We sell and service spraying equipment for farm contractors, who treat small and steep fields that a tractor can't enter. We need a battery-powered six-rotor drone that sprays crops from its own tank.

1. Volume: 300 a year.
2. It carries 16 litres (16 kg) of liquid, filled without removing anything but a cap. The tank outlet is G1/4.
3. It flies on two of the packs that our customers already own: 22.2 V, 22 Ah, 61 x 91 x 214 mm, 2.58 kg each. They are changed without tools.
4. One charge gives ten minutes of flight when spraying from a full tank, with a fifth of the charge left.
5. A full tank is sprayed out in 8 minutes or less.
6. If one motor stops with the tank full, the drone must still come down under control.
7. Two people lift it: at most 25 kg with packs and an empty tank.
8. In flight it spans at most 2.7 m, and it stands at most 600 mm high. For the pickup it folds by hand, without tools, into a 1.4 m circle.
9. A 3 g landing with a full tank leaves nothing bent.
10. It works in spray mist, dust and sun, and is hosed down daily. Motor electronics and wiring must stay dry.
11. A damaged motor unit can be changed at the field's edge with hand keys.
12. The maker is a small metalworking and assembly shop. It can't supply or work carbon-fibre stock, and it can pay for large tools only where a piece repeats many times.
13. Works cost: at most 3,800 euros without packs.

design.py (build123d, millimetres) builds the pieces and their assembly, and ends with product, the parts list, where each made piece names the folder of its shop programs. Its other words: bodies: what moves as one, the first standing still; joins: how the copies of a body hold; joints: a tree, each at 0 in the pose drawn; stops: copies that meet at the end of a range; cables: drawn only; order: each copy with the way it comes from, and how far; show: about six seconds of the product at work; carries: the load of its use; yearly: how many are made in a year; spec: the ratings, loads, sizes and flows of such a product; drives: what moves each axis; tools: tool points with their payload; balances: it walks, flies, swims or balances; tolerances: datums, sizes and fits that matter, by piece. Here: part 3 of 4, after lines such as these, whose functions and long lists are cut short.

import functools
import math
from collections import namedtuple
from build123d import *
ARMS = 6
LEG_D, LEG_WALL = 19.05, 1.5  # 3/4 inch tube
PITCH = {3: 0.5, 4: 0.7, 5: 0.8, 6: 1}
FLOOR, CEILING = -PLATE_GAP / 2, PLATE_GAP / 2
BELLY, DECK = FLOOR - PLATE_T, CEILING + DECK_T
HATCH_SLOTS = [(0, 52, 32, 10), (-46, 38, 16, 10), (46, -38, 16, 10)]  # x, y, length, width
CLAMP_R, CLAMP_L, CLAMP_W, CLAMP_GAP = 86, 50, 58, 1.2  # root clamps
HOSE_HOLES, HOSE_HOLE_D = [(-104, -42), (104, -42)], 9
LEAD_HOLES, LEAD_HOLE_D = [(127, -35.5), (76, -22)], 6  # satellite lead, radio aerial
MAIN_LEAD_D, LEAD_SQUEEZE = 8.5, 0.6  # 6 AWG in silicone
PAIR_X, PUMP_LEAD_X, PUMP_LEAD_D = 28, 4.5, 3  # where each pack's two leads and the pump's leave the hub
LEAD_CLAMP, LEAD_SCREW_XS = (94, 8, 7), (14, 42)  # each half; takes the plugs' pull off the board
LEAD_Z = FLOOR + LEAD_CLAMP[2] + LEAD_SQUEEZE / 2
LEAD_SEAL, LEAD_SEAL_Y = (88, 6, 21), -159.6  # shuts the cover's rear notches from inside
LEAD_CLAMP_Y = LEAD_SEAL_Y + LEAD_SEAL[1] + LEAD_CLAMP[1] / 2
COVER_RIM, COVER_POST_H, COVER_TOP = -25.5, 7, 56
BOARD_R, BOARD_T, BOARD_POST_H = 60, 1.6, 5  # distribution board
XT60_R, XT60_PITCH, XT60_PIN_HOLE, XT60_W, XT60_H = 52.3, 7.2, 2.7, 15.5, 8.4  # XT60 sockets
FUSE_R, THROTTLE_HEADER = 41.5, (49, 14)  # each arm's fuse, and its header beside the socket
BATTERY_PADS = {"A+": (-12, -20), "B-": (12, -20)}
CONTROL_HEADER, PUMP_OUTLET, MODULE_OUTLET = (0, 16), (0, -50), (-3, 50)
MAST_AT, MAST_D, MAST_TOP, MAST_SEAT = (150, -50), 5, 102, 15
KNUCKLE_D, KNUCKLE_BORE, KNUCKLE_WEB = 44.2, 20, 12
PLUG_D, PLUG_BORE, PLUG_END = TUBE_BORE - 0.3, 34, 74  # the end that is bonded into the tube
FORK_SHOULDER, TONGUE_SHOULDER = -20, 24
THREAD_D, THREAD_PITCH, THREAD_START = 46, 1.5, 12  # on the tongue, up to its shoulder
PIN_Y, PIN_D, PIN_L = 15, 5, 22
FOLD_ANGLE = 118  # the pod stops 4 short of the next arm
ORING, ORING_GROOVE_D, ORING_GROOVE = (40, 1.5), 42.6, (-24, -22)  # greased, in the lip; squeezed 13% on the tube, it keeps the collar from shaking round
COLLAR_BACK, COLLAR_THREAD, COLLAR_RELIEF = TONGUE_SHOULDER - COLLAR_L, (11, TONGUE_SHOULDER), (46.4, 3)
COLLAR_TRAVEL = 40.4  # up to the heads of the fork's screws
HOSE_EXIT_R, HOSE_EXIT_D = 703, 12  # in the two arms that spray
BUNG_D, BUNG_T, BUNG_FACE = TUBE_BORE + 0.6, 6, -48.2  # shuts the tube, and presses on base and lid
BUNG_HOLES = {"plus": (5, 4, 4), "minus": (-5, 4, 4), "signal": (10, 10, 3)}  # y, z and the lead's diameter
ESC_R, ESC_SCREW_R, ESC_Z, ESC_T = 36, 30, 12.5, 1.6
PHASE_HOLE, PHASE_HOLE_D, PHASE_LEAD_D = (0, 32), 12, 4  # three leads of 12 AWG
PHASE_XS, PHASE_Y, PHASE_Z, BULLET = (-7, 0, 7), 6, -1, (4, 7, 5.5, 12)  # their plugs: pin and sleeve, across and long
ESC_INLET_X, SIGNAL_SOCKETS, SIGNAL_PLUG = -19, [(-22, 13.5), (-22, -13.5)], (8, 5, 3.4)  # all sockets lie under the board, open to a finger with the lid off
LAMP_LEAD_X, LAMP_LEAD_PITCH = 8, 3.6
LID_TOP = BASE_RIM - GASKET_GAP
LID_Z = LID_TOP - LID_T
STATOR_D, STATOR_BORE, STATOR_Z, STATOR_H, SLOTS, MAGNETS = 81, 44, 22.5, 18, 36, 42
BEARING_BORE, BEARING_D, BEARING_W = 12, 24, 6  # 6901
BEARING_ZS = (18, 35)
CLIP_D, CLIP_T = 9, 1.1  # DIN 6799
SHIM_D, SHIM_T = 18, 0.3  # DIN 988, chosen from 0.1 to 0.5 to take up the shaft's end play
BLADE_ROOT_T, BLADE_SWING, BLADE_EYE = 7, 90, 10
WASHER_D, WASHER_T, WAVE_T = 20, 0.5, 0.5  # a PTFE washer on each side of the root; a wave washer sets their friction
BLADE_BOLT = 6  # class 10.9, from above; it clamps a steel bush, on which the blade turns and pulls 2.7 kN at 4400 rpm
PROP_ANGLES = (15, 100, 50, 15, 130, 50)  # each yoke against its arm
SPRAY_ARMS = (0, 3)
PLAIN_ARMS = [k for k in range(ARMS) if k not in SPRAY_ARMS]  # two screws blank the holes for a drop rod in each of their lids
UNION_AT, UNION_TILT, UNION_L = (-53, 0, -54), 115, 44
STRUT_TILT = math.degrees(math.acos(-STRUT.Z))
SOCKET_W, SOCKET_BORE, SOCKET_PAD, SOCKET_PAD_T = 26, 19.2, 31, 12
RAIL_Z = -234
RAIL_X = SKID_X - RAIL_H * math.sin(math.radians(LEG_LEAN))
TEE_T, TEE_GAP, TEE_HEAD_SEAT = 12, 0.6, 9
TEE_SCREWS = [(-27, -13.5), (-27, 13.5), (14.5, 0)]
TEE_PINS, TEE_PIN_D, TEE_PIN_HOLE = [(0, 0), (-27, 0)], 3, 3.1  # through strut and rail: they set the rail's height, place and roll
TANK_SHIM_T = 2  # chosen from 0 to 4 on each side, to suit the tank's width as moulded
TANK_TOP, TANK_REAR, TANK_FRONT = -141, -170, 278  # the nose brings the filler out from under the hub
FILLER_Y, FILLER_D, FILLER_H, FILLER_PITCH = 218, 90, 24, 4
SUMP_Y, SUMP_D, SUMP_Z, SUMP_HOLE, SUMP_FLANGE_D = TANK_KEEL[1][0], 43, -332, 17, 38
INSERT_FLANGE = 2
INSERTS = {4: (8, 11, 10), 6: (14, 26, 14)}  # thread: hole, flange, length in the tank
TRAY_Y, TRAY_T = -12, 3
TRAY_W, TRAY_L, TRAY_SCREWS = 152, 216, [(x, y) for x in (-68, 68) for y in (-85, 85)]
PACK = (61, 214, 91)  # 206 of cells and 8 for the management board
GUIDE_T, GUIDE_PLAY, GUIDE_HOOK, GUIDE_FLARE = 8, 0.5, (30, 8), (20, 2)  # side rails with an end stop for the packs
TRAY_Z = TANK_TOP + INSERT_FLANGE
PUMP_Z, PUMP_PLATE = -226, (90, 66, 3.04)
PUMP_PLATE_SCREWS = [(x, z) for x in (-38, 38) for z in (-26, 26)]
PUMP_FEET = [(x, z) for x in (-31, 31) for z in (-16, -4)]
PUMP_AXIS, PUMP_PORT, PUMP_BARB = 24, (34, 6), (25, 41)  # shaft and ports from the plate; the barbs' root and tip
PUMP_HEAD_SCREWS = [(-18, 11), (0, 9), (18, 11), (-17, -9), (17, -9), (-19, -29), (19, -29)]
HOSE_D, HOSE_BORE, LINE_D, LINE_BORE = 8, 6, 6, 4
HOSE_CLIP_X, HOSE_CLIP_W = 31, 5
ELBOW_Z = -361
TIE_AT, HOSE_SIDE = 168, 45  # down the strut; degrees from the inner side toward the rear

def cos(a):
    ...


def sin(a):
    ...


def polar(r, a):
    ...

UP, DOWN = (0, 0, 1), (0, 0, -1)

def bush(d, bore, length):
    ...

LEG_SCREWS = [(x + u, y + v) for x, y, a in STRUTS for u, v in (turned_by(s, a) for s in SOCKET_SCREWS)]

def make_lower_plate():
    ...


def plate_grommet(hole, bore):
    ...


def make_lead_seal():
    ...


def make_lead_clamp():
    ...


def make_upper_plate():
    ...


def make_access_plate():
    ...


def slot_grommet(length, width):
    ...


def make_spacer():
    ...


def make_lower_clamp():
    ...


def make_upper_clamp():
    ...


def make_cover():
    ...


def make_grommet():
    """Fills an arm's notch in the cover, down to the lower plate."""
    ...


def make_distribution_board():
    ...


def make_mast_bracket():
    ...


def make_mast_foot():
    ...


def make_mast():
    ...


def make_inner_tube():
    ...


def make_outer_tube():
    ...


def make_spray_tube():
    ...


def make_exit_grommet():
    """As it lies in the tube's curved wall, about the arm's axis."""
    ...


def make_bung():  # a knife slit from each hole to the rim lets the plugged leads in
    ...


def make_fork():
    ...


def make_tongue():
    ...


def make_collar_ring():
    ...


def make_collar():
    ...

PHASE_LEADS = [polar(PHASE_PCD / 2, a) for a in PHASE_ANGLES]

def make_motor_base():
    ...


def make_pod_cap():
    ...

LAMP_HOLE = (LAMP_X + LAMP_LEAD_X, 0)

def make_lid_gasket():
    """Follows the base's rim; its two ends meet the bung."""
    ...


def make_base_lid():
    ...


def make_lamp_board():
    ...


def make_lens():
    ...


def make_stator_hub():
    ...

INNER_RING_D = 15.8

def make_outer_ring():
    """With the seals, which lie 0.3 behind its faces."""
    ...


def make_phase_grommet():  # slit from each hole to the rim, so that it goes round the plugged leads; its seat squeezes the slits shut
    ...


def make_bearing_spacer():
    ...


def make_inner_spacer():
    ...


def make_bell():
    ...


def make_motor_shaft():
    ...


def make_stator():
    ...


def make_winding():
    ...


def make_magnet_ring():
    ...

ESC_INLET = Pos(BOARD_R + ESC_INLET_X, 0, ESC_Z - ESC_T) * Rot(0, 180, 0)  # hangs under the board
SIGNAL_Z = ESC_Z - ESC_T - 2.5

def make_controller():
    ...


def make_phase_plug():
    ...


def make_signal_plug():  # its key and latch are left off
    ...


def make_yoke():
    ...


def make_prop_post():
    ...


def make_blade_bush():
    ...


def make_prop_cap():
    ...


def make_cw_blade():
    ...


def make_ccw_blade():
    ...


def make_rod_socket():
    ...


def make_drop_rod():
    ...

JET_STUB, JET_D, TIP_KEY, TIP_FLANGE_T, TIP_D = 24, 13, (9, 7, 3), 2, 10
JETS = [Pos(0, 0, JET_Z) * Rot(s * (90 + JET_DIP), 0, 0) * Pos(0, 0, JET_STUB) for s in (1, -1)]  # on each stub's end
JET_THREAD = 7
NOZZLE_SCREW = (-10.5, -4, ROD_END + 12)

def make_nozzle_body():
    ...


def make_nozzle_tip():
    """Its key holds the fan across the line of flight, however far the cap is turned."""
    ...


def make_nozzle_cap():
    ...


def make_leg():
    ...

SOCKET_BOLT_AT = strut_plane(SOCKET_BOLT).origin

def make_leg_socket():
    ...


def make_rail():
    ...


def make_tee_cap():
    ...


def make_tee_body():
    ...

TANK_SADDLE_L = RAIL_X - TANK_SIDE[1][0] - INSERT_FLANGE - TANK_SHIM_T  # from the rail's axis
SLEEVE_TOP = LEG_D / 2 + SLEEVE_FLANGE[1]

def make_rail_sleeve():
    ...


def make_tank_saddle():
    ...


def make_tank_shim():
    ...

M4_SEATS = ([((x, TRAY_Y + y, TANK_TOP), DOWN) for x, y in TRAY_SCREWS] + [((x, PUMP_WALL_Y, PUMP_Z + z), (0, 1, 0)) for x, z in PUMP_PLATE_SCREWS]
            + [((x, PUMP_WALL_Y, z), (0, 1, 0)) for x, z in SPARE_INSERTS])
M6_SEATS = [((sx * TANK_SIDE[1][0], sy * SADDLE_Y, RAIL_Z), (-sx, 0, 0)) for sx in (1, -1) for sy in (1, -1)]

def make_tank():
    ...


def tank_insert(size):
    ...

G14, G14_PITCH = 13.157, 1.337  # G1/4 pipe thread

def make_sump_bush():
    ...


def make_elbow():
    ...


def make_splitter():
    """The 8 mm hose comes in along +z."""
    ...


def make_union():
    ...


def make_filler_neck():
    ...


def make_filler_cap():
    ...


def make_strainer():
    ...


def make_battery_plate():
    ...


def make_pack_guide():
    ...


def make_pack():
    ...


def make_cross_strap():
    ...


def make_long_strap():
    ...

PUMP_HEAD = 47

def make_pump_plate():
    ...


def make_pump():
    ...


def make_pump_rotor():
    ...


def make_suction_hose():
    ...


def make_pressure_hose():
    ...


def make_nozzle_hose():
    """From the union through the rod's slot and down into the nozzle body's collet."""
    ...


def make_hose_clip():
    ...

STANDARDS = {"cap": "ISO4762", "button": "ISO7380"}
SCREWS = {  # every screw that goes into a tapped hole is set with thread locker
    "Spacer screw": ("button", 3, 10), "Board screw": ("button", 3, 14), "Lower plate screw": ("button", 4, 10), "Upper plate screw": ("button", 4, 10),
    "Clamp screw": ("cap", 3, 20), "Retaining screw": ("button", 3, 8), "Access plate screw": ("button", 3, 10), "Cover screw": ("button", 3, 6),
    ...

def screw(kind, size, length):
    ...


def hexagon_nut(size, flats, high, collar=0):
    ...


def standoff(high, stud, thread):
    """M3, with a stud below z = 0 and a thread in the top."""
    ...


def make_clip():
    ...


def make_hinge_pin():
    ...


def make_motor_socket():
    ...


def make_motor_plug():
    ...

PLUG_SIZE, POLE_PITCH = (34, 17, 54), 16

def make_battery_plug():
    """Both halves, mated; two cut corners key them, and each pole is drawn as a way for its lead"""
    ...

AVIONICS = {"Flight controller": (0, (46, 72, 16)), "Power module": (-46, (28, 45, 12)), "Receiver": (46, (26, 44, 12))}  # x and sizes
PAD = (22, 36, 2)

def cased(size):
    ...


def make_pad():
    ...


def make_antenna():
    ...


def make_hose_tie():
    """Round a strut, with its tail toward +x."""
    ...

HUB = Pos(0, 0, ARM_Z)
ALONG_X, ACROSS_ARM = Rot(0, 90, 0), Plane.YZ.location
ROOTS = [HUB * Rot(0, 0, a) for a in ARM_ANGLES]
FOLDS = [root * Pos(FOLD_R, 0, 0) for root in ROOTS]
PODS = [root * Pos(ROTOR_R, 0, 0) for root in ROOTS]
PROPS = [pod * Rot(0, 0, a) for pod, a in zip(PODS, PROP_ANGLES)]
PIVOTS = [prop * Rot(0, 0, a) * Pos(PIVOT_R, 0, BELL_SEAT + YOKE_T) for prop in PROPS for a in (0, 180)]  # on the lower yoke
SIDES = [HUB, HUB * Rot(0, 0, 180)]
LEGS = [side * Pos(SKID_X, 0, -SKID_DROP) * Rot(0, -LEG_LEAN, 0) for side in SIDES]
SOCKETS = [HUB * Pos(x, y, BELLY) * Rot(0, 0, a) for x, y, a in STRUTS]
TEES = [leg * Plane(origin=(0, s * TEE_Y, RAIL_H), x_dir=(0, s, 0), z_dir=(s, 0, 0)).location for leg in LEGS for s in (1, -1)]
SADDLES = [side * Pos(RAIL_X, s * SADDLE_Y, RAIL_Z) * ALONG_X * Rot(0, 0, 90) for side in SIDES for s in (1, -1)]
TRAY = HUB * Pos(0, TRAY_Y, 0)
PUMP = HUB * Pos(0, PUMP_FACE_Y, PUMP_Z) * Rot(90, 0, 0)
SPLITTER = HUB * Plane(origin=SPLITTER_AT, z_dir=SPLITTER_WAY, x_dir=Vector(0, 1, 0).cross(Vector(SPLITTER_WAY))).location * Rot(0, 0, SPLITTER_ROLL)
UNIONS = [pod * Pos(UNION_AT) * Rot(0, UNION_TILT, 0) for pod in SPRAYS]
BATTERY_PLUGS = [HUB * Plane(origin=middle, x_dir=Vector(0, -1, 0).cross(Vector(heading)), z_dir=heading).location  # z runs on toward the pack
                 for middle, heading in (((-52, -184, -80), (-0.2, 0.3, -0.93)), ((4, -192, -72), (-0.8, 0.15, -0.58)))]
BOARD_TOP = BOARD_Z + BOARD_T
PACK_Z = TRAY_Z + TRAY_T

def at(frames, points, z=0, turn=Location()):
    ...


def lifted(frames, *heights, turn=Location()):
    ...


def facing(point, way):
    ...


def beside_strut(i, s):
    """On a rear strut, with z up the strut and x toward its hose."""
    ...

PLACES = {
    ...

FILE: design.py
    "Leg": LEGS, "Leg socket": SOCKETS, "Socket screw": at([HUB], LEG_SCREWS, FLOOR),
    "Leg bolt": [socket * Pos(SOCKET_BOLT_AT) * Rot(s * 90, 0, 0) * Pos(0, 0, SOCKET_W / 2) for socket, s in zip(SOCKETS, (-1, 1, -1, 1))],
    "Leg nut": [socket * Pos(SOCKET_BOLT_AT) * Rot(-s * 90, 0, 0) * Pos(0, 0, SOCKET_W / 2) for socket, s in zip(SOCKETS, (-1, 1, -1, 1))],
    "Rail": at(SIDES, [(RAIL_X, 0)], RAIL_Z), "Tee cap": TEES, "Tee body": TEES, "Tee screw": at(TEES, TEE_SCREWS, TEE_HEAD_SEAT),
    "Tee pin": at(TEES, TEE_PINS, -TEE_T), "Hose tie": [beside_strut(i, TIE_AT) for i in (0, 1)],
    "Tank": [HUB], "Tank saddle": SADDLES, "Rail sleeve": SADDLES, "Tank screw": lifted(SADDLES, SLEEVE_TOP),
    "Tank shim": lifted(SADDLES, -TANK_SADDLE_L - TANK_SHIM_T),
    "M4 insert": [facing(p, -Vector(way)) for p, way in M4_SEATS], "M6 insert": [facing(p, -Vector(way)) for p, way in M6_SEATS],
    "Sump bush": at([HUB], [(0, SUMP_Y)], SUMP_Z), "Elbow": at([HUB], [(0, SUMP_Y)], ELBOW_Z), "Splitter": [SPLITTER], "Suction hose": [HUB], "Pressure hose": [HUB],
    "Filler neck": at([HUB], [(0, FILLER_Y)], TANK_TOP), "Strainer": at([HUB], [(0, FILLER_Y)], TANK_TOP + FILLER_H),
    "Filler cap": at([HUB], [(0, FILLER_Y)], TANK_TOP + FILLER_H),
    "Battery plate": lifted([TRAY], TRAY_Z), "Battery plate screw": at([TRAY], TRAY_SCREWS, PACK_Z + GUIDE_T),
    "Pack guide": [TRAY * Pos(0, 0, PACK_Z), TRAY * Pos(0, 0, PACK_Z + GUIDE_T) * Rot(0, 180, 0)],
    "Battery": at([TRAY], [(s * PACK[0] / 2, 0) for s in (-1, 1)], PACK_Z),
    "Cross strap": lifted([TRAY], TRAY_Z), "Long strap": lifted([TRAY], TRAY_Z, turn=Rot(0, 0, 90)), "Battery plug": BATTERY_PLUGS,
    "Pump plate": lifted([PUMP], -PUMP_PLATE[2]), "Pump plate screw": at([PUMP], PUMP_PLATE_SCREWS), "Pump": [PUMP], "Pump rotor": lifted([PUMP], PUMP_AXIS),
    "Hose clip": at([PUMP], [(s * HOSE_CLIP_X, PUMP_PORT[1]) for s in (1, -1)], PUMP_PORT[0], ALONG_X), "Pump screw": at([PUMP], PUMP_FEET, 3),
    "Pump head screw": at([PUMP], PUMP_HEAD_SCREWS, PUMP_HEAD),
}


def copies(name, piece=None):
    piece = piece or screw(*SCREWS[name])
    return [place * piece for place in PLACES[name]]


if __name__ == "__main__":
    assembly = Compound(children=[
        *copies("Lower plate", make_lower_plate()),  # Lower plate
        *copies("Upper plate", make_upper_plate()),  # Upper plate
        *copies("Access plate", make_access_plate()),  # Access plate
        *copies("Cover", make_cover()),  # Cover
        *copies("Spacer", make_spacer()),  # Spacer
        *copies("Spacer screw"),  # Spacer screw
        *copies("Access plate screw"),  # Access plate screw
        *copies("Cover post", standoff(COVER_POST_H, 10, 5)),  # Cover post
        *copies("Cover screw"),  # Cover screw
        *copies("Lower clamp", make_lower_clamp()),  # Lower clamp
        *copies("Upper clamp", make_upper_clamp()),  # Upper clamp
        *copies("Lower plate screw"),  # Lower plate screw
        *copies("Upper plate screw"),  # Upper plate screw
        *copies("Clamp screw"),  # Clamp screw
        *copies("Retaining screw"),  # Retaining screw
        *copies("Grommet", make_grommet()),  # Grommet
        *copies("Distribution board", make_distribution_board()),  # Distribution board
        *copies("Board post", bush(7, 3.2, BOARD_POST_H)),  # Board post
        *copies("Board nut", hexagon_nut(3, 5.5, 2.4, 1.6)),  # Board nut
        *copies("Board screw"),  # Board screw
        *copies("Lead clamp", make_lead_clamp()),  # Lead clamp
        *copies("Lead clamp screw"),  # Lead clamp screw
        *copies("Lead clamp nut", hexagon_nut(3, 5.5, 2.4, 1.6)),  # Lead clamp nut
        *copies("Lead seal", make_lead_seal()),  # Lead seal
        *copies("Hose grommet", plate_grommet(HOSE_HOLE_D, LINE_D + 0.6)),  # Hose grommet
        *copies("Lead grommet", plate_grommet(LEAD_HOLE_D, 3.6)),  # Lead grommet
        *copies("Long grommet", slot_grommet(*HATCH_SLOTS[0][2:])),  # Long grommet
        *copies("Oval grommet", slot_grommet(*HATCH_SLOTS[1][2:])),  # Oval grommet
        *copies("Motor socket", make_motor_socket()),  # Motor socket
        *copies("Motor plug", make_motor_plug()),  # Motor plug
        *copies("Pad", make_pad()),  # Pad
        *copies("Flight controller", cased(AVIONICS["Flight controller"][1])),  # Flight controller
        *copies("Power module", cased(AVIONICS["Power module"][1])),  # Power module
        *copies("Receiver", cased(AVIONICS["Receiver"][1])),  # Receiver
        *copies("Mast bracket", make_mast_bracket()),  # Mast bracket
        *copies("Bracket screw"),  # Bracket screw
        *copies("Mast foot", make_mast_foot()),  # Mast foot
        *copies("Mast screw"),  # Mast screw
        *copies("Mast", make_mast()),  # Mast
        *copies("Antenna", make_antenna()),  # Antenna
        *copies("Inner tube", make_inner_tube()),  # Inner tube
        *copies("Fork", make_fork()),  # Fork
        *copies("Fork screw"),  # Fork screw
        *copies("Hinge pin", make_hinge_pin()),  # Hinge pin
        *copies("Outer tube", make_outer_tube()),  # Outer tube
        *copies("Spray tube", make_spray_tube()),  # Spray tube
        *copies("Exit grommet", make_exit_grommet()),  # Exit grommet
        *copies("Bung", make_bung()),  # Bung
        *copies("Tongue", make_tongue()),  # Tongue
        *copies("Tongue screw"),  # Tongue screw
        *copies("Collar", make_collar()),  # Collar
        *copies("Collar ring", make_collar_ring()),  # Collar ring
        *copies("Motor base", make_motor_base()),  # Motor base
        *copies("Phase grommet", make_phase_grommet()),  # Phase grommet
        *copies("Pod cap", make_pod_cap()),  # Pod cap
        *copies("Pod screw"),  # Pod screw
        *copies("Pod keeper"),  # Pod keeper
        *copies("Lid gasket", make_lid_gasket()),  # Lid gasket
        *copies("Base lid", make_base_lid()),  # Base lid
        *copies("Lid screw"),  # Lid screw
        *copies("Blanking screw"),  # Blanking screw
        *copies("Controller", make_controller()),  # Controller
        *copies("Controller screw"),  # Controller screw
        *copies("Pod plug", make_motor_plug()),  # Pod plug
        *copies("Phase plug", make_phase_plug()),  # Phase plug
        *copies("Signal plug", make_signal_plug()),  # Signal plug
        *copies("Lamp board", make_lamp_board()),  # Lamp board
        *copies("Lens", make_lens()),  # Lens
        *copies("Lens screw"),  # Lens screw
        *copies("Stator hub", make_stator_hub()),  # Stator hub
        *copies("Motor screw"),  # Motor screw
        *copies("Stator", make_stator()),  # Stator
        *copies("Winding", make_winding()),  # Winding
        *copies("Bearing outer ring", make_outer_ring()),  # Bearing outer ring
        *copies("Bearing inner ring", bush(INNER_RING_D, BEARING_BORE, BEARING_W)),  # Bearing inner ring
        *copies("Bearing spacer", make_bearing_spacer()),  # Bearing spacer
        *copies("Inner spacer", make_inner_spacer()),  # Inner spacer
        *copies("Bell", make_bell()),  # Bell
        *copies("Magnet ring", make_magnet_ring()),  # Magnet ring
        *copies("Motor shaft", make_motor_shaft()),  # Motor shaft
        *copies("Shaft shim", bush(SHIM_D, BEARING_BORE + 0.1, SHIM_T)),  # Shaft shim
        *copies("Shaft clip", make_clip()),  # Shaft clip
        *copies("Yoke", make_yoke()),  # Yoke
        *copies("Prop post", make_prop_post()),  # Prop post
        *copies("Prop cap", make_prop_cap()),  # Prop cap
        *copies("Prop screw"),  # Prop screw
        *copies("CW blade", make_cw_blade()),  # CW blade
        *copies("CCW blade", make_ccw_blade()),  # CCW blade
        *copies("Blade washer", bush(WASHER_D, BLADE_EYE + 0.2, WASHER_T)),  # Blade washer
        *copies("Wave washer", bush(WASHER_D, 10.5, WAVE_T)),  # Wave washer
        *copies("Blade bush", make_blade_bush()),  # Blade bush
        *copies("Blade bolt"),  # Blade bolt
        *copies("Blade nut", hexagon_nut(BLADE_BOLT, 10, 4, 2)),  # Blade nut
        *copies("Rod socket", make_rod_socket()),  # Rod socket
        *copies("Rod screw"),  # Rod screw
        *copies("Drop rod", make_drop_rod()),  # Drop rod
        *copies("Nozzle hose", make_nozzle_hose()),  # Nozzle hose
        *copies("Union", make_union()),  # Union
        *copies("Nozzle body", make_nozzle_body()),  # Nozzle body
        *copies("Nozzle screw"),  # Nozzle screw
        *copies("Nozzle tip", make_nozzle_tip()),  # Nozzle tip
        *copies("Nozzle cap", make_nozzle_cap()),  # Nozzle cap
        *copies("Leg", make_leg()),  # Leg
        *copies("Leg socket", make_leg_socket()),  # Leg socket
        *copies("Socket screw"),  # Socket screw
        *copies("Leg bolt"),  # Leg bolt
        *copies("Leg nut", hexagon_nut(4, 7, 3.2, 1.8)),  # Leg nut
        *copies("Rail", make_rail()),  # Rail
        *copies("Tee cap", make_tee_cap()),  # Tee cap
        *copies("Tee body", make_tee_body()),  # Tee body
        *copies("Tee screw"),  # Tee screw
        *copies("Tee pin", bush(TEE_PIN_D + 0.04, 1.8, 2 * TEE_T)),  # Tee pin
        *copies("Hose tie", make_hose_tie()),  # Hose tie
        *copies("Tank", make_tank()),  # Tank
        *copies("Tank saddle", make_tank_saddle()),  # Tank saddle
        *copies("Rail sleeve", make_rail_sleeve()),  # Rail sleeve
        *copies("Tank screw"),  # Tank screw
        *copies("Tank shim", make_tank_shim()),  # Tank shim
        *copies("M4 insert", tank_insert(4)),  # M4 insert
        *copies("M6 insert", tank_insert(6)),  # M6 insert
        *copies("Sump bush", make_sump_bush()),  # Sump bush
        *copies("Elbow", make_elbow()),  # Elbow
        *copies("Splitter", make_splitter()),  # Splitter
        *copies("Suction hose", make_suction_hose()),  # Suction hose
        *copies("Pressure hose", make_pressure_hose()),  # Pressure hose
        *copies("Hose clip", make_hose_clip()),  # Hose clip
        *copies("Filler neck", make_filler_neck()),  # Filler neck
        *copies("Strainer", make_strainer()),  # Strainer
        *copies("Filler cap", make_filler_cap()),  # Filler cap

        *copies("Battery plate", make_battery_plate()),  # Battery plate
        *copies("Battery plate screw"),  # Battery plate screw
        *copies("Pack guide", make_pack_guide()),  # Pack guide
        *copies("Battery", make_pack()),  # Battery
        *copies("Cross strap", make_cross_strap()),  # Cross strap
        *copies("Long strap", make_long_strap()),  # Long strap
        *copies("Battery plug", make_battery_plug()),  # Battery plug
        *copies("Pump plate", make_pump_plate()),  # Pump plate
        *copies("Pump plate screw"),  # Pump plate screw
        *copies("Pump", make_pump()),  # Pump
        *copies("Pump rotor", make_pump_rotor()),  # Pump rotor
        *copies("Pump screw"),  # Pump screw
        *copies("Pump head screw"),  # Pump head screw
    ])


# ================================================================ the product
def every(*names):
    return [f"{name}-{i + 1}" for name in names for i in range(len(PLACES[name]))]


def share(k, *names, among=ARMS):
    """The copies that belong to the k-th arm, leg or other set."""
    return [copy for name in names for copy in every(name)[k * len(PLACES[name]) // among:(k + 1) * len(PLACES[name]) // among]]


def spot(frame, *point):
    return [round(v, 3) for v in (frame * Pos(*point)).position]


def way(frame, *direction):
    return [round(v, 5) for v in ((frame * Pos(*direction)).position - frame.position).normalized()]


def made(name, material, finish):
    return name, {"folder": name.lower().replace(" ", "_"), "material": material, "finish": finish}


def bought(name, what, finish, material, grams, *threads):
    listed = [{"male": male, "d": d, "pitch": pitch, "from": list(a), "to": list(b)} for male, d, pitch, a, b in threads]
    return name, {"bought": what, "finish": finish, "material": material, "grams": grams, **({"threads": listed} if listed else {})}


ALLOY, EXTRUDED, DIE_CAST, LAMINATE = "aluminium 6061-T6", "aluminium 6063-T6", "aluminium A380", "phenolic laminate"
BLACK, CARBON = "#18191b anodised", "#1f2123 plastic"
MOTOR = "frameless outrunner motor 8118, 100 rpm/V, 44.4 V, 55 A peak"
PUMP_UNIT = "diaphragm pump with brushless motor and driver, 48 V 60 W, 5 L/min, 3.5 bar, with built-in bypass valve set to 4.5 bar, IP67"
PIECES = dict([
    *[made(name, "aluminium 7075-T6", "#1f2123 anodised") for name in ("Lower plate", "Upper plate", "Access plate")], made("Battery plate", LAMINATE, CARBON),
    *[made(name, ALLOY, BLACK) for name in ("Inner tube", "Outer tube", "Fork", "Tongue", "Collar", "Stator hub", "Bell", "Prop post", "Rod socket", "Drop rod",
                                            "Leg", "Rail", "Rail sleeve", "Leg socket", "Tee cap", "Tee body", "Mast foot", "Pump plate", "Spray tube")],
    *[made(name, EXTRUDED, BLACK) for name in ("Lower clamp", "Upper clamp", "Pod cap")],
    *[made(name, DIE_CAST, "#232527 paint") for name in ("Motor base", "Base lid")],
    *[made(name, "aluminium 7075-T6", BLACK) for name in ("Yoke", "Prop cap", "Mast", "Mast bracket")],
    made("Spacer", ALLOY, "#9c1f28 anodised"), *[made(name, ALLOY, "aluminium") for name in ("Bearing spacer", "Inner spacer")],
    made("Motor shaft", "stainless steel 420", "stainless steel"), made("Blade bush", "stainless steel 303", "stainless steel"),
    made("Cover", "ASA", "#dfe4ea plastic"), made("Tank", "HDPE", "#e9e7dc plastic"), made("Lens", "PC", "#2fe07a plastic"),
    *[made(name, "rubber EPDM", "black rubber") for name in ("Grommet", "Lead seal", "Bung", "Lid gasket")],
    *[made(name, "acetal (POM)", "black plastic") for name in ("Lead clamp", "Tank saddle", "Pack guide")],
    made("Distribution board", "FR4", "black"), made("Lamp board", "FR4", "white"),
    *[(name, {"bought": f"{STANDARDS[kind]} M{size}x{length}", "finish": "black zinc steel" if name == "Blade bolt" else "stainless steel"})
      for name, (kind, size, length) in SCREWS.items()],
    *[(name, {"bought": f"ISO10511 M{size}"}) for name, size in (("Board nut", 3), ("Lead clamp nut", 3), ("Leg nut", 4))], ("Wave washer", {"bought": f"DIN137 M{BLADE_EYE}"}),
    bought("Blade nut", "low nylon-insert lock nut DIN 985 M6, class 10", "zinc steel", "bolt steel 23MnB4", 2.4, (False, BLADE_BOLT, 1, (0, 0, 0), (0, 0, 6))),
    bought("Tee pin", "spring pin ISO 8752 3 x 24", "stainless steel", "stainless spring steel 301", 0.8),
    bought("Tank shim", "slotted shims for M6, 18 x 26, in steps of 0.5", "stainless steel", "stainless steel 304", 5),
    *[(name, {"bought": "BEARING 6901"}) for name in ("Bearing outer ring", "Bearing inner ring")],
    ("Hinge pin", {"bought": f"ISO2338 {PIN_D}x{PIN_L}", "finish": "stainless steel"}), ("Shaft clip", {"bought": f"DIN6799 {CLIP_D}"}),
    ("Collar ring", {"bought": f"ORING {ORING[0]}x{ORING[1]}"}),
    bought("Shaft shim", "shim ring DIN 988 12 x 18 x 0.3", "stainless steel", "stainless steel 304", 0.3),
    *[bought(name, f"rubber grommet for a {hole} mm hole", "black rubber", "rubber EPDM", 0.3)
      for name, hole in (("Hose grommet", HOSE_HOLE_D), ("Lead grommet", LEAD_HOLE_D), ("Exit grommet", HOSE_EXIT_D))],
    bought("Phase grommet", f"slit three-hole rubber grommet for a {PHASE_HOLE_D} mm hole and {PHASE_LEAD_D} mm leads", "black rubber", "rubber EPDM", 0.5),
    *[bought(name, f"oval rubber grommet for a {length} x {width} slot", "black rubber", "rubber EPDM", grams)
      for name, (_, _, length, width), grams in zip(("Long grommet", "Oval grommet"), HATCH_SLOTS, (1, 0.5))],
    bought("Cover post", "hexagon standoff M3 x 7, male and female", "brass", "brass C360", 1.5, (True, 3, 0.5, (0, 0, 0), (0, 0, -10)),
           (False, 3, 0.5, (0, 0, COVER_POST_H), (0, 0, 1))),
    bought("Board post", "nylon spacer 3.2 x 7 x 5", "white plastic", "PA6", 0.2),
    bought("Stator", MOTOR, "steel", "electrical steel M270-35A", 185), bought("Winding", MOTOR, "copper", "copper", 115),
    bought("Magnet ring", MOTOR, "#2b2d30 paint", "mild steel S235", 150),
    bought("Controller", "potted field-oriented motor controller, 12S 80 A, with sockets and 5 V lamp output", "#14301f plastic", "FR4", 75),
    bought("CW blade", "folding propeller blade 30 x 9 inch, clockwise, carbon-filled nylon", "#3a3d42 plastic", "PA6-GF30", 75),
    bought("CCW blade", "folding propeller blade 30 x 9 inch, anticlockwise, carbon-filled nylon", "#3a3d42 plastic", "PA6-GF30", 75),
    bought("Blade washer", f"PTFE friction washer 10.2 x {WASHER_D} x {WASHER_T}", "white plastic", "PTFE", 0.25),
    bought("Motor socket", "XT60PW-F socket, 60 A", "#f2c014 plastic", "PA6", 4), bought("Motor plug", "XT60-M plug, 60 A", "#f2c014 plastic", "PA6", 4),
    bought("Pod plug", "XT60-F lead plug, 60 A", "#f2c014 plastic", "PA6", 4), bought("Signal plug", "keyed 2-pole signal plug, 3 A", "white plastic", "PA6", 0.3),
    bought("Phase plug", "sleeved 4 mm bullet plug, 70 A", "black plastic", "brass C360", 1.5),
    bought("Battery", "lithium-polymer flight battery 6S 22.2 V 22 Ah 25C, with balancing and charge protection board and thermistor", "#202226 plastic", "PVC", 2580),
    bought("Battery plug", "QS10 keyed two-pole anti-spark plug pair, 180 A, 400 A peak", "#1c1c20 plastic", "PA6", 70),
    bought("Cross strap", "hook-and-loop strap 25 x 500", "black fabric", "fabric", 12),
    bought("Long strap", "hook-and-loop strap 50 x 700", "#2a2a2c fabric", "fabric", 30),
    bought("Flight controller", "crop-spraying flight controller with gyroscopes, accelerometers and barometer, 5 V 3 W", "#3b3e44 paint", ALLOY, 90),
    bought("Power module", "power module 12S to 5 V 3 A, with voltage sensing", "black plastic", "ABS", 40),
    bought("Receiver", "2.4 GHz radio receiver, 5 V 1 W", "black plastic", "ABS", 18),
    bought("Antenna", "satellite receiver and compass, 5 V 0.5 W", "#33403f plastic", "ABS", 35),
    bought("Pad", "adhesive damping foam pad 22 x 36 x 2", "grey foam", "foam", 0.5),
    bought("Pump", PUMP_UNIT, "#1a1d22 plastic", "PA6-GF30", 320, *[(False, 3, 0.5, (x, y, PUMP_HEAD), (x, y, PUMP_HEAD - 9)) for x, y in PUMP_HEAD_SCREWS]),
    bought("Pump rotor", PUMP_UNIT, "steel", "stainless steel 420", 64),
    *[bought(f"M{size} insert", f"spin-weld tank boss with blind brass insert M{size}", "#2a2622 plastic", "HDPE", grams,
             (False, size, PITCH[size], (0, 0, INSERT_FLANGE), (0, 0, 1.5 - INSERTS[size][2])))
      for size, grams in ((4, 2), (6, 8))],
    bought("Sump bush", "spin-weld tank fitting G1/4", "#e9e7dc plastic", "HDPE", 3, (False, G14, G14_PITCH, (0, 0, -INSERT_FLANGE), (0, 0, 6))),
    bought("Elbow", "push-in swivel elbow G1/4 to 8 mm, with sealing ring", "#15171f plastic", "acetal (POM)", 18,
           (True, G14, G14_PITCH, (0, 0, SUMP_Z - INSERT_FLANGE - ELBOW_Z), (0, 0, SUMP_Z - INSERT_FLANGE - ELBOW_Z + 7))),
    bought("Splitter", "push-in Y fitting 8 mm to 2 x 6 mm", "#15171f plastic", "acetal (POM)", 11),
    bought("Union", "push-in union 6 mm", "#15171f plastic", "acetal (POM)", 5),
    *[bought(name, "polyurethane hose 8 x 6", "#f1f3ef plastic", "TPU", 12) for name in ("Suction hose", "Pressure hose")],
    bought("Nozzle hose", "polyurethane hose 6 x 4", "#f1f3ef plastic", "TPU", 3), bought("Hose clip", "ear clip 8 mm", "stainless steel", "stainless steel 304", 0.7),
    bought("Hose tie", "cable tie 4 x 100", "black plastic", "PA6", 0.5),
    bought("Nozzle body", "twin nozzle body with anti-drip valve, 6 mm push-in inlet and captive clamp nut, for a 13 mm rod, 10 bar", "#1d1d26 plastic", "PP", 42,
           (False, 3, 0.5, (NOZZLE_SCREW[0], 0.5, NOZZLE_SCREW[2]), (NOZZLE_SCREW[0], 4, NOZZLE_SCREW[2])),
           *[(True, JET_D, 1.5, spot(jet, 0, 0, 0), spot(jet, 0, 0, -JET_THREAD)) for jet in JETS]),
    bought("Nozzle tip", "keyed flat-fan tip 110-015, with gasket and screen", "#1f9c72 plastic", "acetal (POM)", 1.5),
    bought("Nozzle cap", "nozzle cap M13 x 1.5", "#1f9c72 plastic", "PP", 7, (False, JET_D, 1.5, (0, 0, -JET_THREAD), (0, 0, TIP_FLANGE_T))),
    bought("Filler neck", "spin-weld filler neck 90 mm", "#e9e7dc plastic", "HDPE", 34, (True, FILLER_D, FILLER_PITCH, (0, 0, FILLER_H), (0, 0, 8))),
    bought("Filler cap", "vented tank cap 90 mm, with gasket", "black plastic", "PP", 50, (False, FILLER_D, FILLER_PITCH, (0, 0, 0), (0, 0, -15))),
    bought("Strainer", "filler basket strainer 75 x 60", "white plastic", "PP", 26),
])
for part_name, male, ends in (("Tongue", True, (THREAD_START, TONGUE_SHOULDER)), ("Collar", False, COLLAR_THREAD)):
    PIECES[part_name]["threads"] = [{"male": male, "d": THREAD_D, "pitch": THREAD_PITCH, "from": [ends[0], 0, 0], "to": [ends[1], 0, 0]}]
for part_name, across_hose in (("Suction hose", HOSE_D), ("Pressure hose", HOSE_D), ("Nozzle hose", LINE_D)):
    PIECES[part_name]["tube"] = across_hose


def blades(k):
    return share(k // 2, "CCW blade" if k % 2 else "CW blade", among=ARMS // 2)


def spray(k, *names):
    return share(SPRAY_ARMS.index(k), *names, among=2) if k in SPRAY_ARMS else []


def blanks(k):
    return share(PLAIN_ARMS.index(k), "Blanking screw", among=len(PLAIN_ARMS)) if k in PLAIN_ARMS else []


def outer_tube(k):
    name = "Spray tube" if k in SPRAY_ARMS else "Outer tube"
    return f"{name}-{sum((j in SPRAY_ARMS) == (k in SPRAY_ARMS) for j in range(k + 1))}"


def across(k):
    """The turn that lays a propeller across its arm, out of the way of a fold."""
    return 90 - PROP_ANGLES[k % ARMS]


BODIES, JOINTS, STOPS, DRIVES, JOINS = {"frame": ["Lower plate-1"]}, [], [], [], []
THREAD_L = TONGUE_SHOULDER - THREAD_START
for k in range(ARMS):
    n, fold = k + 1, FOLDS[k]
    BODIES[f"arm {n}"] = ([outer_tube(k)] + blanks(k)
                          + share(k, "Tongue", "Tongue screw", "Bung", "Motor base", "Phase grommet", "Pod cap", "Pod screw", "Pod keeper", "Lid gasket", "Base lid",
                                  "Lid screw", "Controller", "Controller screw", "Pod plug", "Phase plug", "Signal plug", "Lamp board", "Lens", "Lens screw",
                                  "Stator hub", "Motor screw", "Stator", "Winding", "Bearing outer ring", "Bearing spacer")
                          + spray(k, "Exit grommet", "Rod socket", "Rod screw", "Drop rod", "Nozzle hose", "Union", "Nozzle body", "Nozzle screw", "Nozzle tip",
                                  "Nozzle cap"))
    BODIES[f"collar {n}"] = share(k, "Collar", "Collar ring")
    BODIES[f"rotor {n}"] = share(k, "Bell", "Magnet ring", "Motor shaft", "Shaft shim", "Shaft clip", "Bearing inner ring", "Inner spacer", "Yoke", "Prop post",
                                 "Prop cap", "Prop screw", "Blade washer", "Wave washer", "Blade bush", "Blade bolt", "Blade nut")
    # The collar holds an arm only when it is straight; folded, it swings freely on its upright pin
    # The collar turns and slides on the inner tube: it leaves the tongue's thread after eight turns and is pushed the rest of the way
    JOINTS += [{"name": f"fold {n}", "type": "hinge", "on": "frame", "moves": f"arm {n}", "at": spot(fold, 0, PIN_Y, 0), "axis": UP, "range": [0, FOLD_ANGLE],
                "holds_by": [f"Collar-{n}", f"Tongue-{n}"], "after": {f"lock {n}.slide": COLLAR_TRAVEL, f"rotor {n}": across(k), f"rotor {n % ARMS + 1}": across(k + 1)}},
               {"name": f"lock {n}", "type": "turn-slide", "on": "frame", "moves": f"collar {n}", "at": spot(fold, THREAD_START, 0, 0), "axis": way(fold, -1, 0, 0),
                "range": [0, COLLAR_TRAVEL], "holds_by": [f"Collar ring-{n}", f"Inner tube-{n}"]},
               {"name": f"rotor {n}", "type": "hinge", "on": f"arm {n}", "moves": f"rotor {n}", "at": spot(PODS[k], 0, 0, BEARING_ZS[1]), "axis": UP}]
    STOPS += [{"joint": f"fold {n}", "at": angle, "between": [f"Tongue-{n}", f"Fork-{n}"]} for angle in (0, FOLD_ANGLE)]
    STOPS += [{"joint": f"lock {n}.slide", "at": travel, "between": [f"Collar-{n}", other]}
              for travel, other in ((0, f"Fork-{n}"), (COLLAR_TRAVEL, share(k, "Fork screw")[0]))]
    DRIVES.append({"joint": f"rotor {n}", "by": [f"Stator-{n}", f"Magnet ring-{n}"], "rated": 2.5, "peak": 5, "speed": 4400 * 6})  # 26 A, 53 A, no load
    for i, copy in enumerate(blades(k)):
        name = f"blade {n}{'ab'[i]}"
        BODIES[name] = [copy]
        JOINTS.append({"name": name, "type": "hinge", "on": f"rotor {n}", "moves": name, "at": spot(PIVOTS[2 * k + i], 0, 0, 0), "axis": UP,
                       "range": [-BLADE_SWING, BLADE_SWING], "holds_by": [share(2 * k + i, "Blade washer", among=2 * ARMS)[1], copy]})
        STOPS += [{"joint": name, "at": s * BLADE_SWING, "between": [copy, f"Prop post-{n}"]} for s in (1, -1)]
    JOINS += [[f"{a}-{n}", f"{b}-{n}", how] for a, b, how in (
        ("Hinge pin", "Fork", "press"), ("Fork", "Inner tube", "glue"), ("Grommet", "Inner tube", "press"),
        ("Upper clamp", "Inner tube", "clamp"), ("Lower clamp", "Inner tube", "clamp"),
        ("Stator", "Stator hub", "glue"), ("Magnet ring", "Bell", "glue"), ("Motor shaft", "Bell", "press"), ("Phase grommet", "Motor base", "press"),
        ("Motor socket", "Motor plug", "press"))]  # plugs hold by their sprung contacts
    JOINS += [[c, f"Controller-{n}", "press"] for c in share(k, "Pod plug", "Phase plug", "Signal plug")]
    JOINS += [[f"{a}-{n}", outer_tube(k), how] for a, how in (("Tongue", "glue"), ("Pod cap", "clamp"), ("Motor base", "clamp"), ("Bung", "press"))]
    # The bearings' seats are M7 with retaining compound in the hub, and h6 on the shaft, which is drawn size on size
    JOINS += [[f"Motor socket-{n}", "Distribution board-1", "solder"], *[[c, f"Stator hub-{n}", "press"] for c in share(k, "Bearing outer ring")],
              *[[c, f"Motor shaft-{n}", "press"] for c in share(k, "Bearing inner ring")]]
BODIES["pump rotor"] = ["Pump rotor-1"]
JOINTS.append({"name": "pump", "type": "hinge", "on": "frame", "moves": "pump rotor", "at": spot(PUMP, 0, 0, PUMP_AXIS), "axis": UP})
DRIVES.append({"joint": "pump", "by": ["Pump-1", "Pump rotor-1"], "rated": 0.15, "peak": 0.3, "speed": 3500 * 6})
JOINS += [*[[f"Pad-{i + 1}", other, "glue"] for i, name in enumerate(AVIONICS) for other in (f"{name}-1", "Access plate-1")],
          ["Mast-1", "Mast foot-1", "glue"], ["Antenna-1", "Mast-1", "glue"], ["Lead seal-1", "Lower plate-1", "glue"],
          *[[pin, f"{('Leg', 'Rail')[i % 2]}-{i // 4 + 1}", "press"] for i, pin in enumerate(every("Tee pin"))],
          *[[f"Exit grommet-{n}", f"Spray tube-{n}", "press"] for n in (1, 2)],
          *[[c, "Tank-1", "weld"] for c in every("M4 insert", "M6 insert", "Sump bush", "Filler neck")],
          *[[f"Tee {half}-{i + 1}", f"{tube}-{i // 2 + 1}", "clamp"] for i in range(4) for half in ("cap", "body") for tube in ("Leg", "Rail")],
          *[[f"Drop rod-{n}", f"{other}-{n}", how] for n in (1, 2)
            for other, how in (("Rod socket", "glue"), ("Nozzle body", "clamp"))],
          ["Hose clip-1", "Suction hose-1", "crimp"], ["Hose clip-2", "Pressure hose-1", "crimp"], *[[f"Hose tie-{n}", f"Leg-{n}", "tie"] for n in (1, 2)],
          # The straps close by hook and loop
          *[["Cross strap-1", c, "tie"] for c in every("Battery", "Battery plate")], ["Long strap-1", "Battery plate-1", "tie"],
          # The hoses are pushed over barbs, or into collets that bite and seal them
          ["Suction hose-1", "Elbow-1", "press"], ["Suction hose-1", "Pump-1", "press"], ["Pressure hose-1", "Pump-1", "press"],
          ["Pressure hose-1", "Splitter-1", "press"], *[[f"Nozzle hose-{n}", f"{other}-{n}", "press"] for n in (1, 2) for other in ("Nozzle body", "Union")]]


# ---------------------------------------------------------------- cables
# Rails: 44.4 V from two 6S 22 Ah packs in series, 100 A in hover and 330 A for seconds, by 6 AWG leads to the distribution board. Each pack has one keyed
#   two-pole plug (180 A, 400 A peak), and a lead in the hub links the two, so no way of plugging shorts a pack. Nothing can open this common path in
#   flight: the packs' boards only guard charging, and there is no main fuse. Each arm has its own 70 A fuse, then 55 A peak by XT60 plugs and 12 AWG
#   leads, in braided sleeve, to its 80 A controller, and three 12 AWG phases by bullet plugs to its stator; 44.4 V 1.4 A, fused, to the pump's own
#   driver; 44.4 V, fused, to the power module, and 5 V 3 A from it to flight controller, receiver and antenna; 5 V 0.25 A from each controller to its
#   lamp board. Both boards are conformally coated, and lamp board and lens are bedded in neutral silicone.
# Signals: six throttle pulses and the pump's from the flight controller through the board's headers; the receiver's and the antenna's go straight to it.
# Stopping: there is no button. Disarming by radio stops rotors and pump, a lost link or a low battery lands it, and the plugs isolate it.
def cable(d, finish, *runs):
    """Each run is a body, a frame and (point, direction) pairs in that frame."""
    return {"d": d, "finish": finish, "through": [[body, spot(frame, *point), way(frame, *direction)] for body, frame, *points in runs for point, direction in points]}


RED, DARK, CLEAR_HOSE = "#d5283a rubber", "black rubber", "#f1f3ef plastic"
OUT, IN = (1, 0, 0), (-1, 0, 0)
PLUG_Z = BOARD_TOP + XT60_H / 2


SLACK_FROM, SLACK_PITCH, SLACK_TURNS, SLACK_R, WAY_R = -305, 100, 2, 12, 5.5  # the coil in the inner tube gives 50 of slack; the fold takes 31
WAYS = {"plus": 305, "minus": 235, "signal": 50, "hose": 150}  # round the tube's axis, from +y toward +z


def through_fold(k, line):
    a, rise = WAYS[line], SLACK_PITCH / 2 / math.pi
    coil = [((SLACK_FROM + SLACK_PITCH * q / 4, *polar(SLACK_R, a + 90 * q)), (rise, *polar(SLACK_R, a + 90 * q + 90))) for q in range(4 * SLACK_TURNS + 1)]
    inner, outer = ([((x, *polar(WAY_R, a)), OUT) for x in xs] for xs in ((-55, -KNUCKLE_WEB), (KNUCKLE_WEB, PLUG_END)))
    return [("frame", FOLDS[k], *coil, *inner), (f"arm {k + 1}", FOLDS[k], *outer)]


def through_bung(line):
    y, z, _ = BUNG_HOLES[line]
    return [((x, y, z), OUT) for x in (BUNG_FACE - BUNG_T - 10, BUNG_FACE)]


REAR, FRONT = (0, -1, 0), (0, 1, 0)
(THROTTLE_X, THROTTLE_Y), (LAMP_PLUG_X, LAMP_PLUG_Y) = ((x - SIGNAL_PLUG[0] / 2, y) for x, y in SIGNAL_SOCKETS)
CABLES = []
for k in range(ARMS):
    arm = f"arm {k + 1}"
    for s, line, colour in ((1, "plus", RED), (-1, "minus", DARK)):
        CABLES.append(cable(4, colour, ("frame", ROOTS[k], ((BOARD_R + 16, s * XT60_PITCH / 2, PLUG_Z), OUT), ((CLAMP_R + 20, s * 3.6, -11), OUT)),
                            *through_fold(k, line), (arm, PODS[k], ((-130, s * 7, 0), OUT), *through_bung(line)),
                            (arm, PODS[k] * ESC_INLET, ((BOARD_R + 16, s * XT60_PITCH / 2, XT60_H / 2), IN))))
    CABLES.append(cable(3, "#c8c8c8 rubber", ("frame", ROOTS[k], ((*THROTTLE_HEADER, BOARD_TOP + 6), UP), ((THROTTLE_HEADER[0] + 16, 11, 6), OUT), ((CLAMP_R + 20, 6, 6), OUT)),
                        *through_fold(k, "signal"), (arm, PODS[k], ((-150, 0, 13), OUT), *through_bung("signal"), ((THROTTLE_X, THROTTLE_Y, SIGNAL_Z), OUT))))
    CABLES += [cable(PHASE_LEAD_D, DARK, (arm, PODS[k], *[((PHASE_HOLE[0] + x, PHASE_HOLE[1] + y, z), DOWN) for z in (STATOR_Z - 1.5, ESC_Z + 1)],
                                          ((plug_x, PHASE_Y + BULLET[3], PHASE_Z), REAR)))
               for (x, y), plug_x in zip(PHASE_LEADS, PHASE_XS)]
    CABLES += [cable(1.4, colour, (arm, PODS[k], ((LAMP_PLUG_X, LAMP_PLUG_Y + s * 0.8, SIGNAL_Z), IN), ((-33, LAMP_PLUG_Y + s * 0.8, 3), DOWN),  # a loop lets the lid down
                                   ((-24, LAMP_PLUG_Y + s * 0.8, -2.5), OUT), ((-13.5 - s * 0.8, -7, -2.5), FRONT), ((-19.5, -s * LAMP_LEAD_PITCH / 2, -2.5), IN),
                                   *[((LAMP_HOLE[0], -s * LAMP_LEAD_PITCH / 2, z), DOWN) for z in (LID_TOP, LID_Z)]))
               for s, colour in ((1, RED), (-1, DARK))]

for i, (k, s) in enumerate(zip(SPRAY_ARMS, (1, -1))):  # 6 mm hoses: Y fitting, rear strut, hub, side arm, union, drop rod
    branch = (s * sin(30), 0, cos(30))
    mouth = (12 * branch[0], 0, 22 + 12 * branch[2])
    under = ([((10, 5, -334), (1, -0.6, 0.25)), ((105, -90, -313), (1, -0.9, 0.4))] if s > 0 else
             [((-66, -22, -320), (-0.5, -1, 0)), ((-104, -95, -312), (-0.8, -1, 0.35))])
    climb = [((160, -162, -281), (0.6, -0.65, 0.5)), ((182, -192, -238), (0, -0.1, 1)), ((104, -82, -80), (-0.1, 1, 0.2)),
             ((*HOSE_HOLES[1], BELLY - 3), UP), ((*HOSE_HOLES[1], FLOOR + 1), UP), ((86, -39, 2), (-1, 0.25, 0.2)), ((68, -22, 4), (0, 1, 0)),
             ((CLAMP_R + 4, -6, 0), (1, 0, -0.1))]
    along_strut = [("frame", beside_strut(i, down), (((LEG_D + LINE_D) / 2 + 0.2, 0, 0), UP)) for down in (TIE_AT, 105)]
    climb = [((s * x, y, z), (s * u, v, w)) for (x, y, z), (u, v, w) in climb]
    CABLES.append(cable(LINE_D, CLEAR_HOSE, ("frame", SPLITTER, (mouth, branch), ((28 * branch[0], 0, 22 + 28 * branch[2]), branch)), ("frame", HUB, *under, *climb[:2]),
                        *along_strut, ("frame", HUB, *climb[2:]), *through_fold(k, "hose"),
                        (f"arm {k + 1}", ROOTS[k], ((HOSE_EXIT_R - 32, 0, 8), (1, 0, -0.1)), ((HOSE_EXIT_R, 0, -19.4), (0.3, 0, -0.95))),
                        (f"arm {k + 1}", UNIONS[i], ((0, 0, -UNION_L / 2 - 2), UP), ((0, 0, -7), UP))))

PACK_END = TRAY_Y - PACK[1] / 2
INNER_LEAD, OUTER_LEAD = PAIR_X - MAIN_LEAD_D / 2, PAIR_X + MAIN_LEAD_D / 2
LINK_MIDDLE = (0, -110, 6)  # the lead from one pack's minus to the other's plus


def out_of_hub(x):
    return [((x, y, LEAD_Z), REAR) for y in (LEAD_CLAMP_Y + LEAD_CLAMP[1] / 2, LEAD_SEAL_Y - 2)]


def from_board(pole, s):
    return [((*BATTERY_PADS[pole], BOARD_TOP), UP), ((s * 11, -48, 10), REAR), ((s * 10, -92, -8), (0, -1, -0.4)), *out_of_hub(s * INNER_LEAD)]


def from_link(s):
    return [(LINK_MIDDLE, (s, 0, 0)), ((s * 25, -122, -5), (s * 0.6, -0.7, -0.55)), *out_of_hub(s * OUTER_LEAD)]


BATTERY_LEADS = [  # colour, plug, its pole, the way to the plug, and on to the pack
    (RED, 0, 1, [*from_board("A+", -1), ((-34, -191, -38), (-0.3, -0.2, -1))], [((-40, PACK_END, -128), FRONT)]),
    (DARK, 0, -1, [*from_link(-1), ((-48, -189, -36), (-0.4, -0.2, -1))], [((-54, PACK_END, -128), FRONT)]),
    (RED, 1, 1, [*from_link(1), ((56, -194, -32), (0.1, -0.5, -1))], [((-20, -165, -119), (0.5, 0.8, -0.3)), ((50, PACK_END, -124), (0.5, 1, 0))]),
    (DARK, 1, -1, [*from_board("B-", 1), ((30, -190, -28), (0.1, -0.7, -0.8))], [((-26, -158, -104), (0.6, 0.8, -0.2)), ((40, PACK_END, -106), (0.5, 1, 0))])]
for colour, plug, pole, before, after in BATTERY_LEADS:
    CABLES.append(cable(MAIN_LEAD_D, colour, ("frame", HUB, *before), ("frame", BATTERY_PLUGS[plug], *[((pole * POLE_PITCH / 2, 0, s * PLUG_SIZE[2] / 2), UP) for s in (-1, 1)]),
                        ("frame", HUB, *after)))

UNIT_Z = DECK + PAD[2] + 6
CABLES += [
    cable(PUMP_LEAD_D, DARK, ("frame", HUB, ((*PUMP_OUTLET, BOARD_TOP + 10), UP), ((3, -59, 14), (0.4, -1, 0.3)), ((7, -74, 16), REAR), ((0, -100, -8), (0, -1, -1)),
                    ((6, -134, LEAD_Z), REAR), *out_of_hub(PUMP_LEAD_X), ((4, -172, -28), DOWN), ((2, -130, -85), DOWN), ((0, -158, -146), REAR), ((-6, -175, -160), (-0.5, 0, -1)),
                    ((-44, -171, -179), IN), ((-55, -172, -195), DOWN), ((-62, -180, -238), (-0.2, -0.2, -1)), ((-48, -192, -252), OUT),
                    ((-PUMP_BARB[0], -192, -251), OUT))),
    cable(4, "#c8c8c8 rubber", ("frame", HUB, ((*CONTROL_HEADER, BOARD_TOP + 6), UP), ((0, 34, 5), FRONT), ((0, 52, 21), UP), ((0, 36, UNIT_Z + 2), REAR))),
    cable(3, RED, ("frame", HUB, ((*MODULE_OUTLET, BOARD_TOP + 10), UP), ((-24, 44, 8), (-1, -0.2, 0)), ((-46, 38, 24), UP), ((-46, 22.5, UNIT_Z + 2), REAR))),
    cable(2.5, DARK, ("frame", HUB, ((-32, 0, UNIT_Z), OUT), ((-23, 0, UNIT_Z), OUT))),
    cable(2.5, DARK, ("frame", HUB, ((33, 0, UNIT_Z), IN), ((23, 0, UNIT_Z), IN))),
    cable(1.5, DARK, ("frame", HUB, ((50, -22, UNIT_Z), REAR), ((50, -38, 24), DOWN), ((66, -24, 14), (1, 0.4, -0.5)), ((78, -18, -6), DOWN),
                      ((*LEAD_HOLES[1], BELLY), DOWN), ((82, -14, -60), (-0.2, 0.2, -1)), ((56, 0, -92), (-1, 0, -0.6)))),
    cable(2.5, DARK, ("frame", HUB, ((16, -36, UNIT_Z + 2), REAR), ((30, -48, 38), OUT), ((43, -38, 24), DOWN), ((66, -44, 10), (1, -0.2, 0)), ((106, -50, 10), OUT),
                      *[((*LEAD_HOLES[0], z), DOWN) for z in (FLOOR + 2, BELLY - 3)], ((140, -44, -48), (1, -0.2, -0.3)),
                      ((164, -50, -58), (0.6, 0, -0.8)), ((160, -58, -78), (-0.6, -0.8, 0)), ((152, -62, -50), UP), ((158, -56, 8), UP),
                      *[((MAST_AT[0] + MAST_D / 2 + 1.6, MAST_AT[1], z), UP) for z in (45, MAST_TOP - 6)]))]


# ---------------------------------------------------------------- order of assembly
def put(pieces, direction=UP, travel=40):
    return {"put": [pieces] if isinstance(pieces, str) else pieces, "from": list(direction), "travel": travel}


def stretched_in(pieces):
    return {"put": pieces, "in_place": "opened"}


def group(name, *steps):
    return {"group": name, "steps": list(steps)}


def each_along_its_axis(name, travel, first=0, last=None):
    return [put(copy, way(place, 0, 0, 1), travel) for copy, place in list(zip(every(name), PLACES[name]))[first:last]]


def leg_steps(i):
    steps = [{"put": [f"Leg-{i + 1}"]}]
    for j in (2 * i, 2 * i + 1):
        steps += [put(f"Leg socket-{j + 1}", way(SOCKETS[j], -sin(STRUT_TILT), 0, cos(STRUT_TILT)), 50), *each_along_its_axis("Leg bolt", 40, j, j + 1),
                  *each_along_its_axis("Leg nut", 15, j, j + 1)]
    pins, across_leg = share(i, "Tee pin", among=2), way(LEGS[i], *OUT)
    steps += [put(pins[::2], across_leg), group(f"rail {i + 1}", {"put": [f"Rail-{i + 1}"]}, put(pins[1::2], across_leg)), put(f"@rail {i + 1}", across_leg)]
    for j in (2 * i, 2 * i + 1):
        steps += [put(f"Tee body-{j + 1}", way(TEES[j], *DOWN), 25), put(f"Tee cap-{j + 1}", way(TEES[j], *UP), 25),
                  put(share(j, "Tee screw", among=4), way(TEES[j], *UP), 25)]
    return [group(f"leg {i + 1}", *steps), put(f"@leg {i + 1}", DOWN)]


def arm_steps(k):
    out, inward = way(FOLDS[k], *OUT), way(FOLDS[k], *IN)
    (fork_top, fork_under), (tongue_top, tongue_under) = share(k, "Fork screw"), share(k, "Tongue screw")
    return [group(f"arm {k + 1}", {"put": share(k, "Fork")}, put(share(k, "Tongue"), out, 20), put(share(k, "Hinge pin")),
                  group(f"collar {k + 1}", {"put": share(k, "Collar")}, stretched_in(share(k, "Collar ring"))), put(f"@collar {k + 1}", inward, 105),
                  put(outer_tube(k), out, 60), put(share(k, "Inner tube"), inward, 60), put([fork_top, tongue_top], UP, 10), put([fork_under, tongue_under], DOWN, 10),
                  put(share(k, "Grommet"), inward, 95), *[stretched_in([copy]) for copy in spray(k, "Exit grommet")], put(share(k, "Bung"), out, 10)),
            {"put": share(k, "Motor plug"), "path": [[8.5 * v for v in out], [0, 0, 50]]}, put(f"@arm {k + 1}", UP, 60)]


def plugged(plugs, pod, back, length):
    """Up into the open pod, and sideways into their sockets."""
    return {"put": plugs, "path": [[length * v for v in way(pod, *back)], [0, 0, -40]]}


def pod_steps(k):
    n = k + 1
    low, high = ([a, b] for a, b in zip(share(k, "Bearing outer ring"), share(k, "Bearing inner ring")))
    return [group(f"bell {n}", {"put": share(k, "Bell")}, put(share(k, "Motor shaft")), put(share(k, "Magnet ring"), DOWN, 10)),
            group(f"motor {n}", {"put": share(k, "Stator hub")}, put(high, DOWN, 30), put(share(k, "Bearing spacer"), DOWN, 25),
                  put(share(k, "Inner spacer"), DOWN, 25), put(low, DOWN, 15),
                  put(share(k, "Stator", "Winding"), UP, 30),
                  put(f"@bell {n}"), put(share(k, "Shaft shim"), DOWN, 10), put(share(k, "Shaft clip"), way(PROPS[k], *OUT), 60)),
            group(f"pod {n}", {"put": share(k, "Motor base")}, put(f"@motor {n}"), put(share(k, "Phase grommet"), DOWN),
                  *[put(share(k, name), DOWN) for name in ("Motor screw", "Controller", "Controller screw")], plugged(share(k, "Phase plug"), PODS[k], FRONT, 7.5)),
            put(f"@pod {n}", way(PODS[k], *OUT), 60), put(share(k, "Pod keeper")), put(share(k, "Pod cap"), DOWN), put(share(k, "Pod screw")),
            plugged(share(k, "Pod plug"), PODS[k], IN, 8.2), plugged(share(k, "Signal plug"), PODS[k], IN, 4.5),
            *[put(share(k, name), DOWN) for name in ("Lid gasket", "Base lid", "Lid screw", "Lamp board", "Lens", "Lens screw")]]


def rod_steps(i):
    n = i + 1
    return [put(f"Rod socket-{n}", DOWN), put(share(i, "Rod screw", among=2), DOWN, 15),
            group(f"rod {n}", {"put": [f"Drop rod-{n}"]}, put(f"Nozzle body-{n}", DOWN, 25),
                  *each_along_its_axis("Nozzle screw", 12, i, i + 1), *each_along_its_axis("Nozzle tip", 12, 2 * i, 2 * i + 2),
                  *each_along_its_axis("Nozzle cap", 22, 2 * i, 2 * i + 2)), put(f"@rod {n}", DOWN, 45),
            {"put": [f"Nozzle hose-{n}"], "in_place": "threaded"}, put(f"Union-{n}", way(UNIONS[i], *DOWN), 16)]


def propeller_steps(k):
    lower, upper = share(k, "Yoke")
    washers = share(k, "Blade washer")
    return [group(f"propeller {k + 1}", {"put": [lower]}, put(share(k, "Blade bush"), UP, 25), put(washers[::2], UP, 25), put(blades(k), UP, 25),
                  put(washers[1::2], UP, 25), put(share(k, "Wave washer"), UP, 25), put(share(k, "Prop post"), UP, 25), put(upper, UP, 25),
                  put(share(k, "Blade bolt"), UP, 25), put(share(k, "Blade nut"), DOWN, 15)),
            put(f"@propeller {k + 1}"), put(share(k, "Prop cap")), put(share(k, "Prop screw"))]


# The hoses are bent into place and pushed home, with their clips slid on beforehand, and the straps are passed round and closed
ORDER = [
    {"put": ["Lower plate-1"]}, stretched_in(every("Hose grommet", "Lead grommet")), put(every("Lower clamp")), put(every("Lower plate screw"), DOWN),
    put(every("Spacer")), put(every("Spacer screw"), DOWN), put("Mast bracket-1", DOWN), put(every("Bracket screw")), put(every("Board post")),
    group("board", {"put": ["Distribution board-1"]}, put(every("Motor socket"), UP, 15)), put("@board", UP, 60), put(every("Board screw")),
    put(every("Board nut"), DOWN), put("Lead clamp-1"), put("Lead clamp-2"), put(every("Lead clamp screw"), DOWN), put(every("Lead clamp nut")), put("Lead seal-1"),
    *leg_steps(0), *leg_steps(1), put(every("Socket screw"), UP, 60), *[step for k in range(ARMS) for step in arm_steps(k)],
    put(every("Upper clamp")), put(every("Clamp screw")), put("Upper plate-1"), put(every("Upper plate screw")), put(every("Retaining screw")),
    put(every("Cover post")), *[step for k in range(ARMS) for step in pod_steps(k)], put(every("Blanking screw"), DOWN, 15),
    group("pump", {"put": ["Pump-1", "Pump rotor-1"]}, put(every("Pump head screw"), REAR, 15)),
    group("tank", {"put": ["Tank-1"]}, *each_along_its_axis("M4 insert", 15), *each_along_its_axis("M6 insert", 20), put("Filler neck-1"),
          put("Sump bush-1", DOWN), put("Elbow-1", DOWN), put("Battery plate-1"), put(every("Pack guide")), put(every("Battery plate screw")),
          put("Pump plate-1", REAR), put(every("Pump plate screw"), REAR), put("@pump", REAR), put(every("Pump screw"), REAR, 60), put("Strainer-1", UP, 70), put("Filler cap-1")),
    *each_along_its_axis("Rail sleeve", 40), *[put(copy, way(place, *DOWN), 25) for copy, place in zip(every("Tank saddle"), SADDLES)],
    put("@tank", DOWN, 300), put(every("Tank shim"), UP, 30), *each_along_its_axis("Tank screw", 50),
    {"put": every("Suction hose", "Pressure hose"), "in_place": "threaded"}, {"put": every("Hose clip"), "in_place": "threaded"},
    put("Splitter-1", way(SPLITTER, *UP), 16), {"put": every("Hose tie"), "in_place": "tied"}, *rod_steps(0), *rod_steps(1),
    put("Access plate-1"), stretched_in(every("Long grommet", "Oval grommet")), put(every("Access plate screw")), put(every("Pad")), put(every(*AVIONICS)),
    put("Cover-1", UP, 90), put(every("Cover screw")),
    group("mast", {"put": ["Mast foot-1"]}, put("Mast-1"), put("Antenna-1")), put("@mast", UP, 100), put("Mast screw-1", DOWN, 15),
    *[step for k in range(ARMS) for step in propeller_steps(k)],
    *[put(copy, REAR, 300) for copy in every("Battery")], *[{"put": [copy], "in_place": "wound"} for copy in every("Cross strap", "Long strap")],
    *[put(f"Battery plug-{n}", REAR, 60) for n in (2, 1)]]


def on_all(joint, value):
    return {f"{joint} {k + 1}": value(k) if callable(value) else value for k in range(ARMS)}


def spun(turns):
    """Neighbours turn against each other."""
    return on_all("rotor", lambda k: 360 * turns * (1 if k % 2 else -1))


def collars_at(travel):
    ways = {"slide": travel, "turn": 360 * min(travel, THREAD_L) / THREAD_PITCH}
    return {f"lock {k + 1}.{name}": value for k in range(ARMS) for name, value in ways.items()}


def blades_at(angle):
    return {f"blade {k + 1}{end}": s * angle for k in range(ARMS) for end, s in (("a", 1), ("b", -1))}
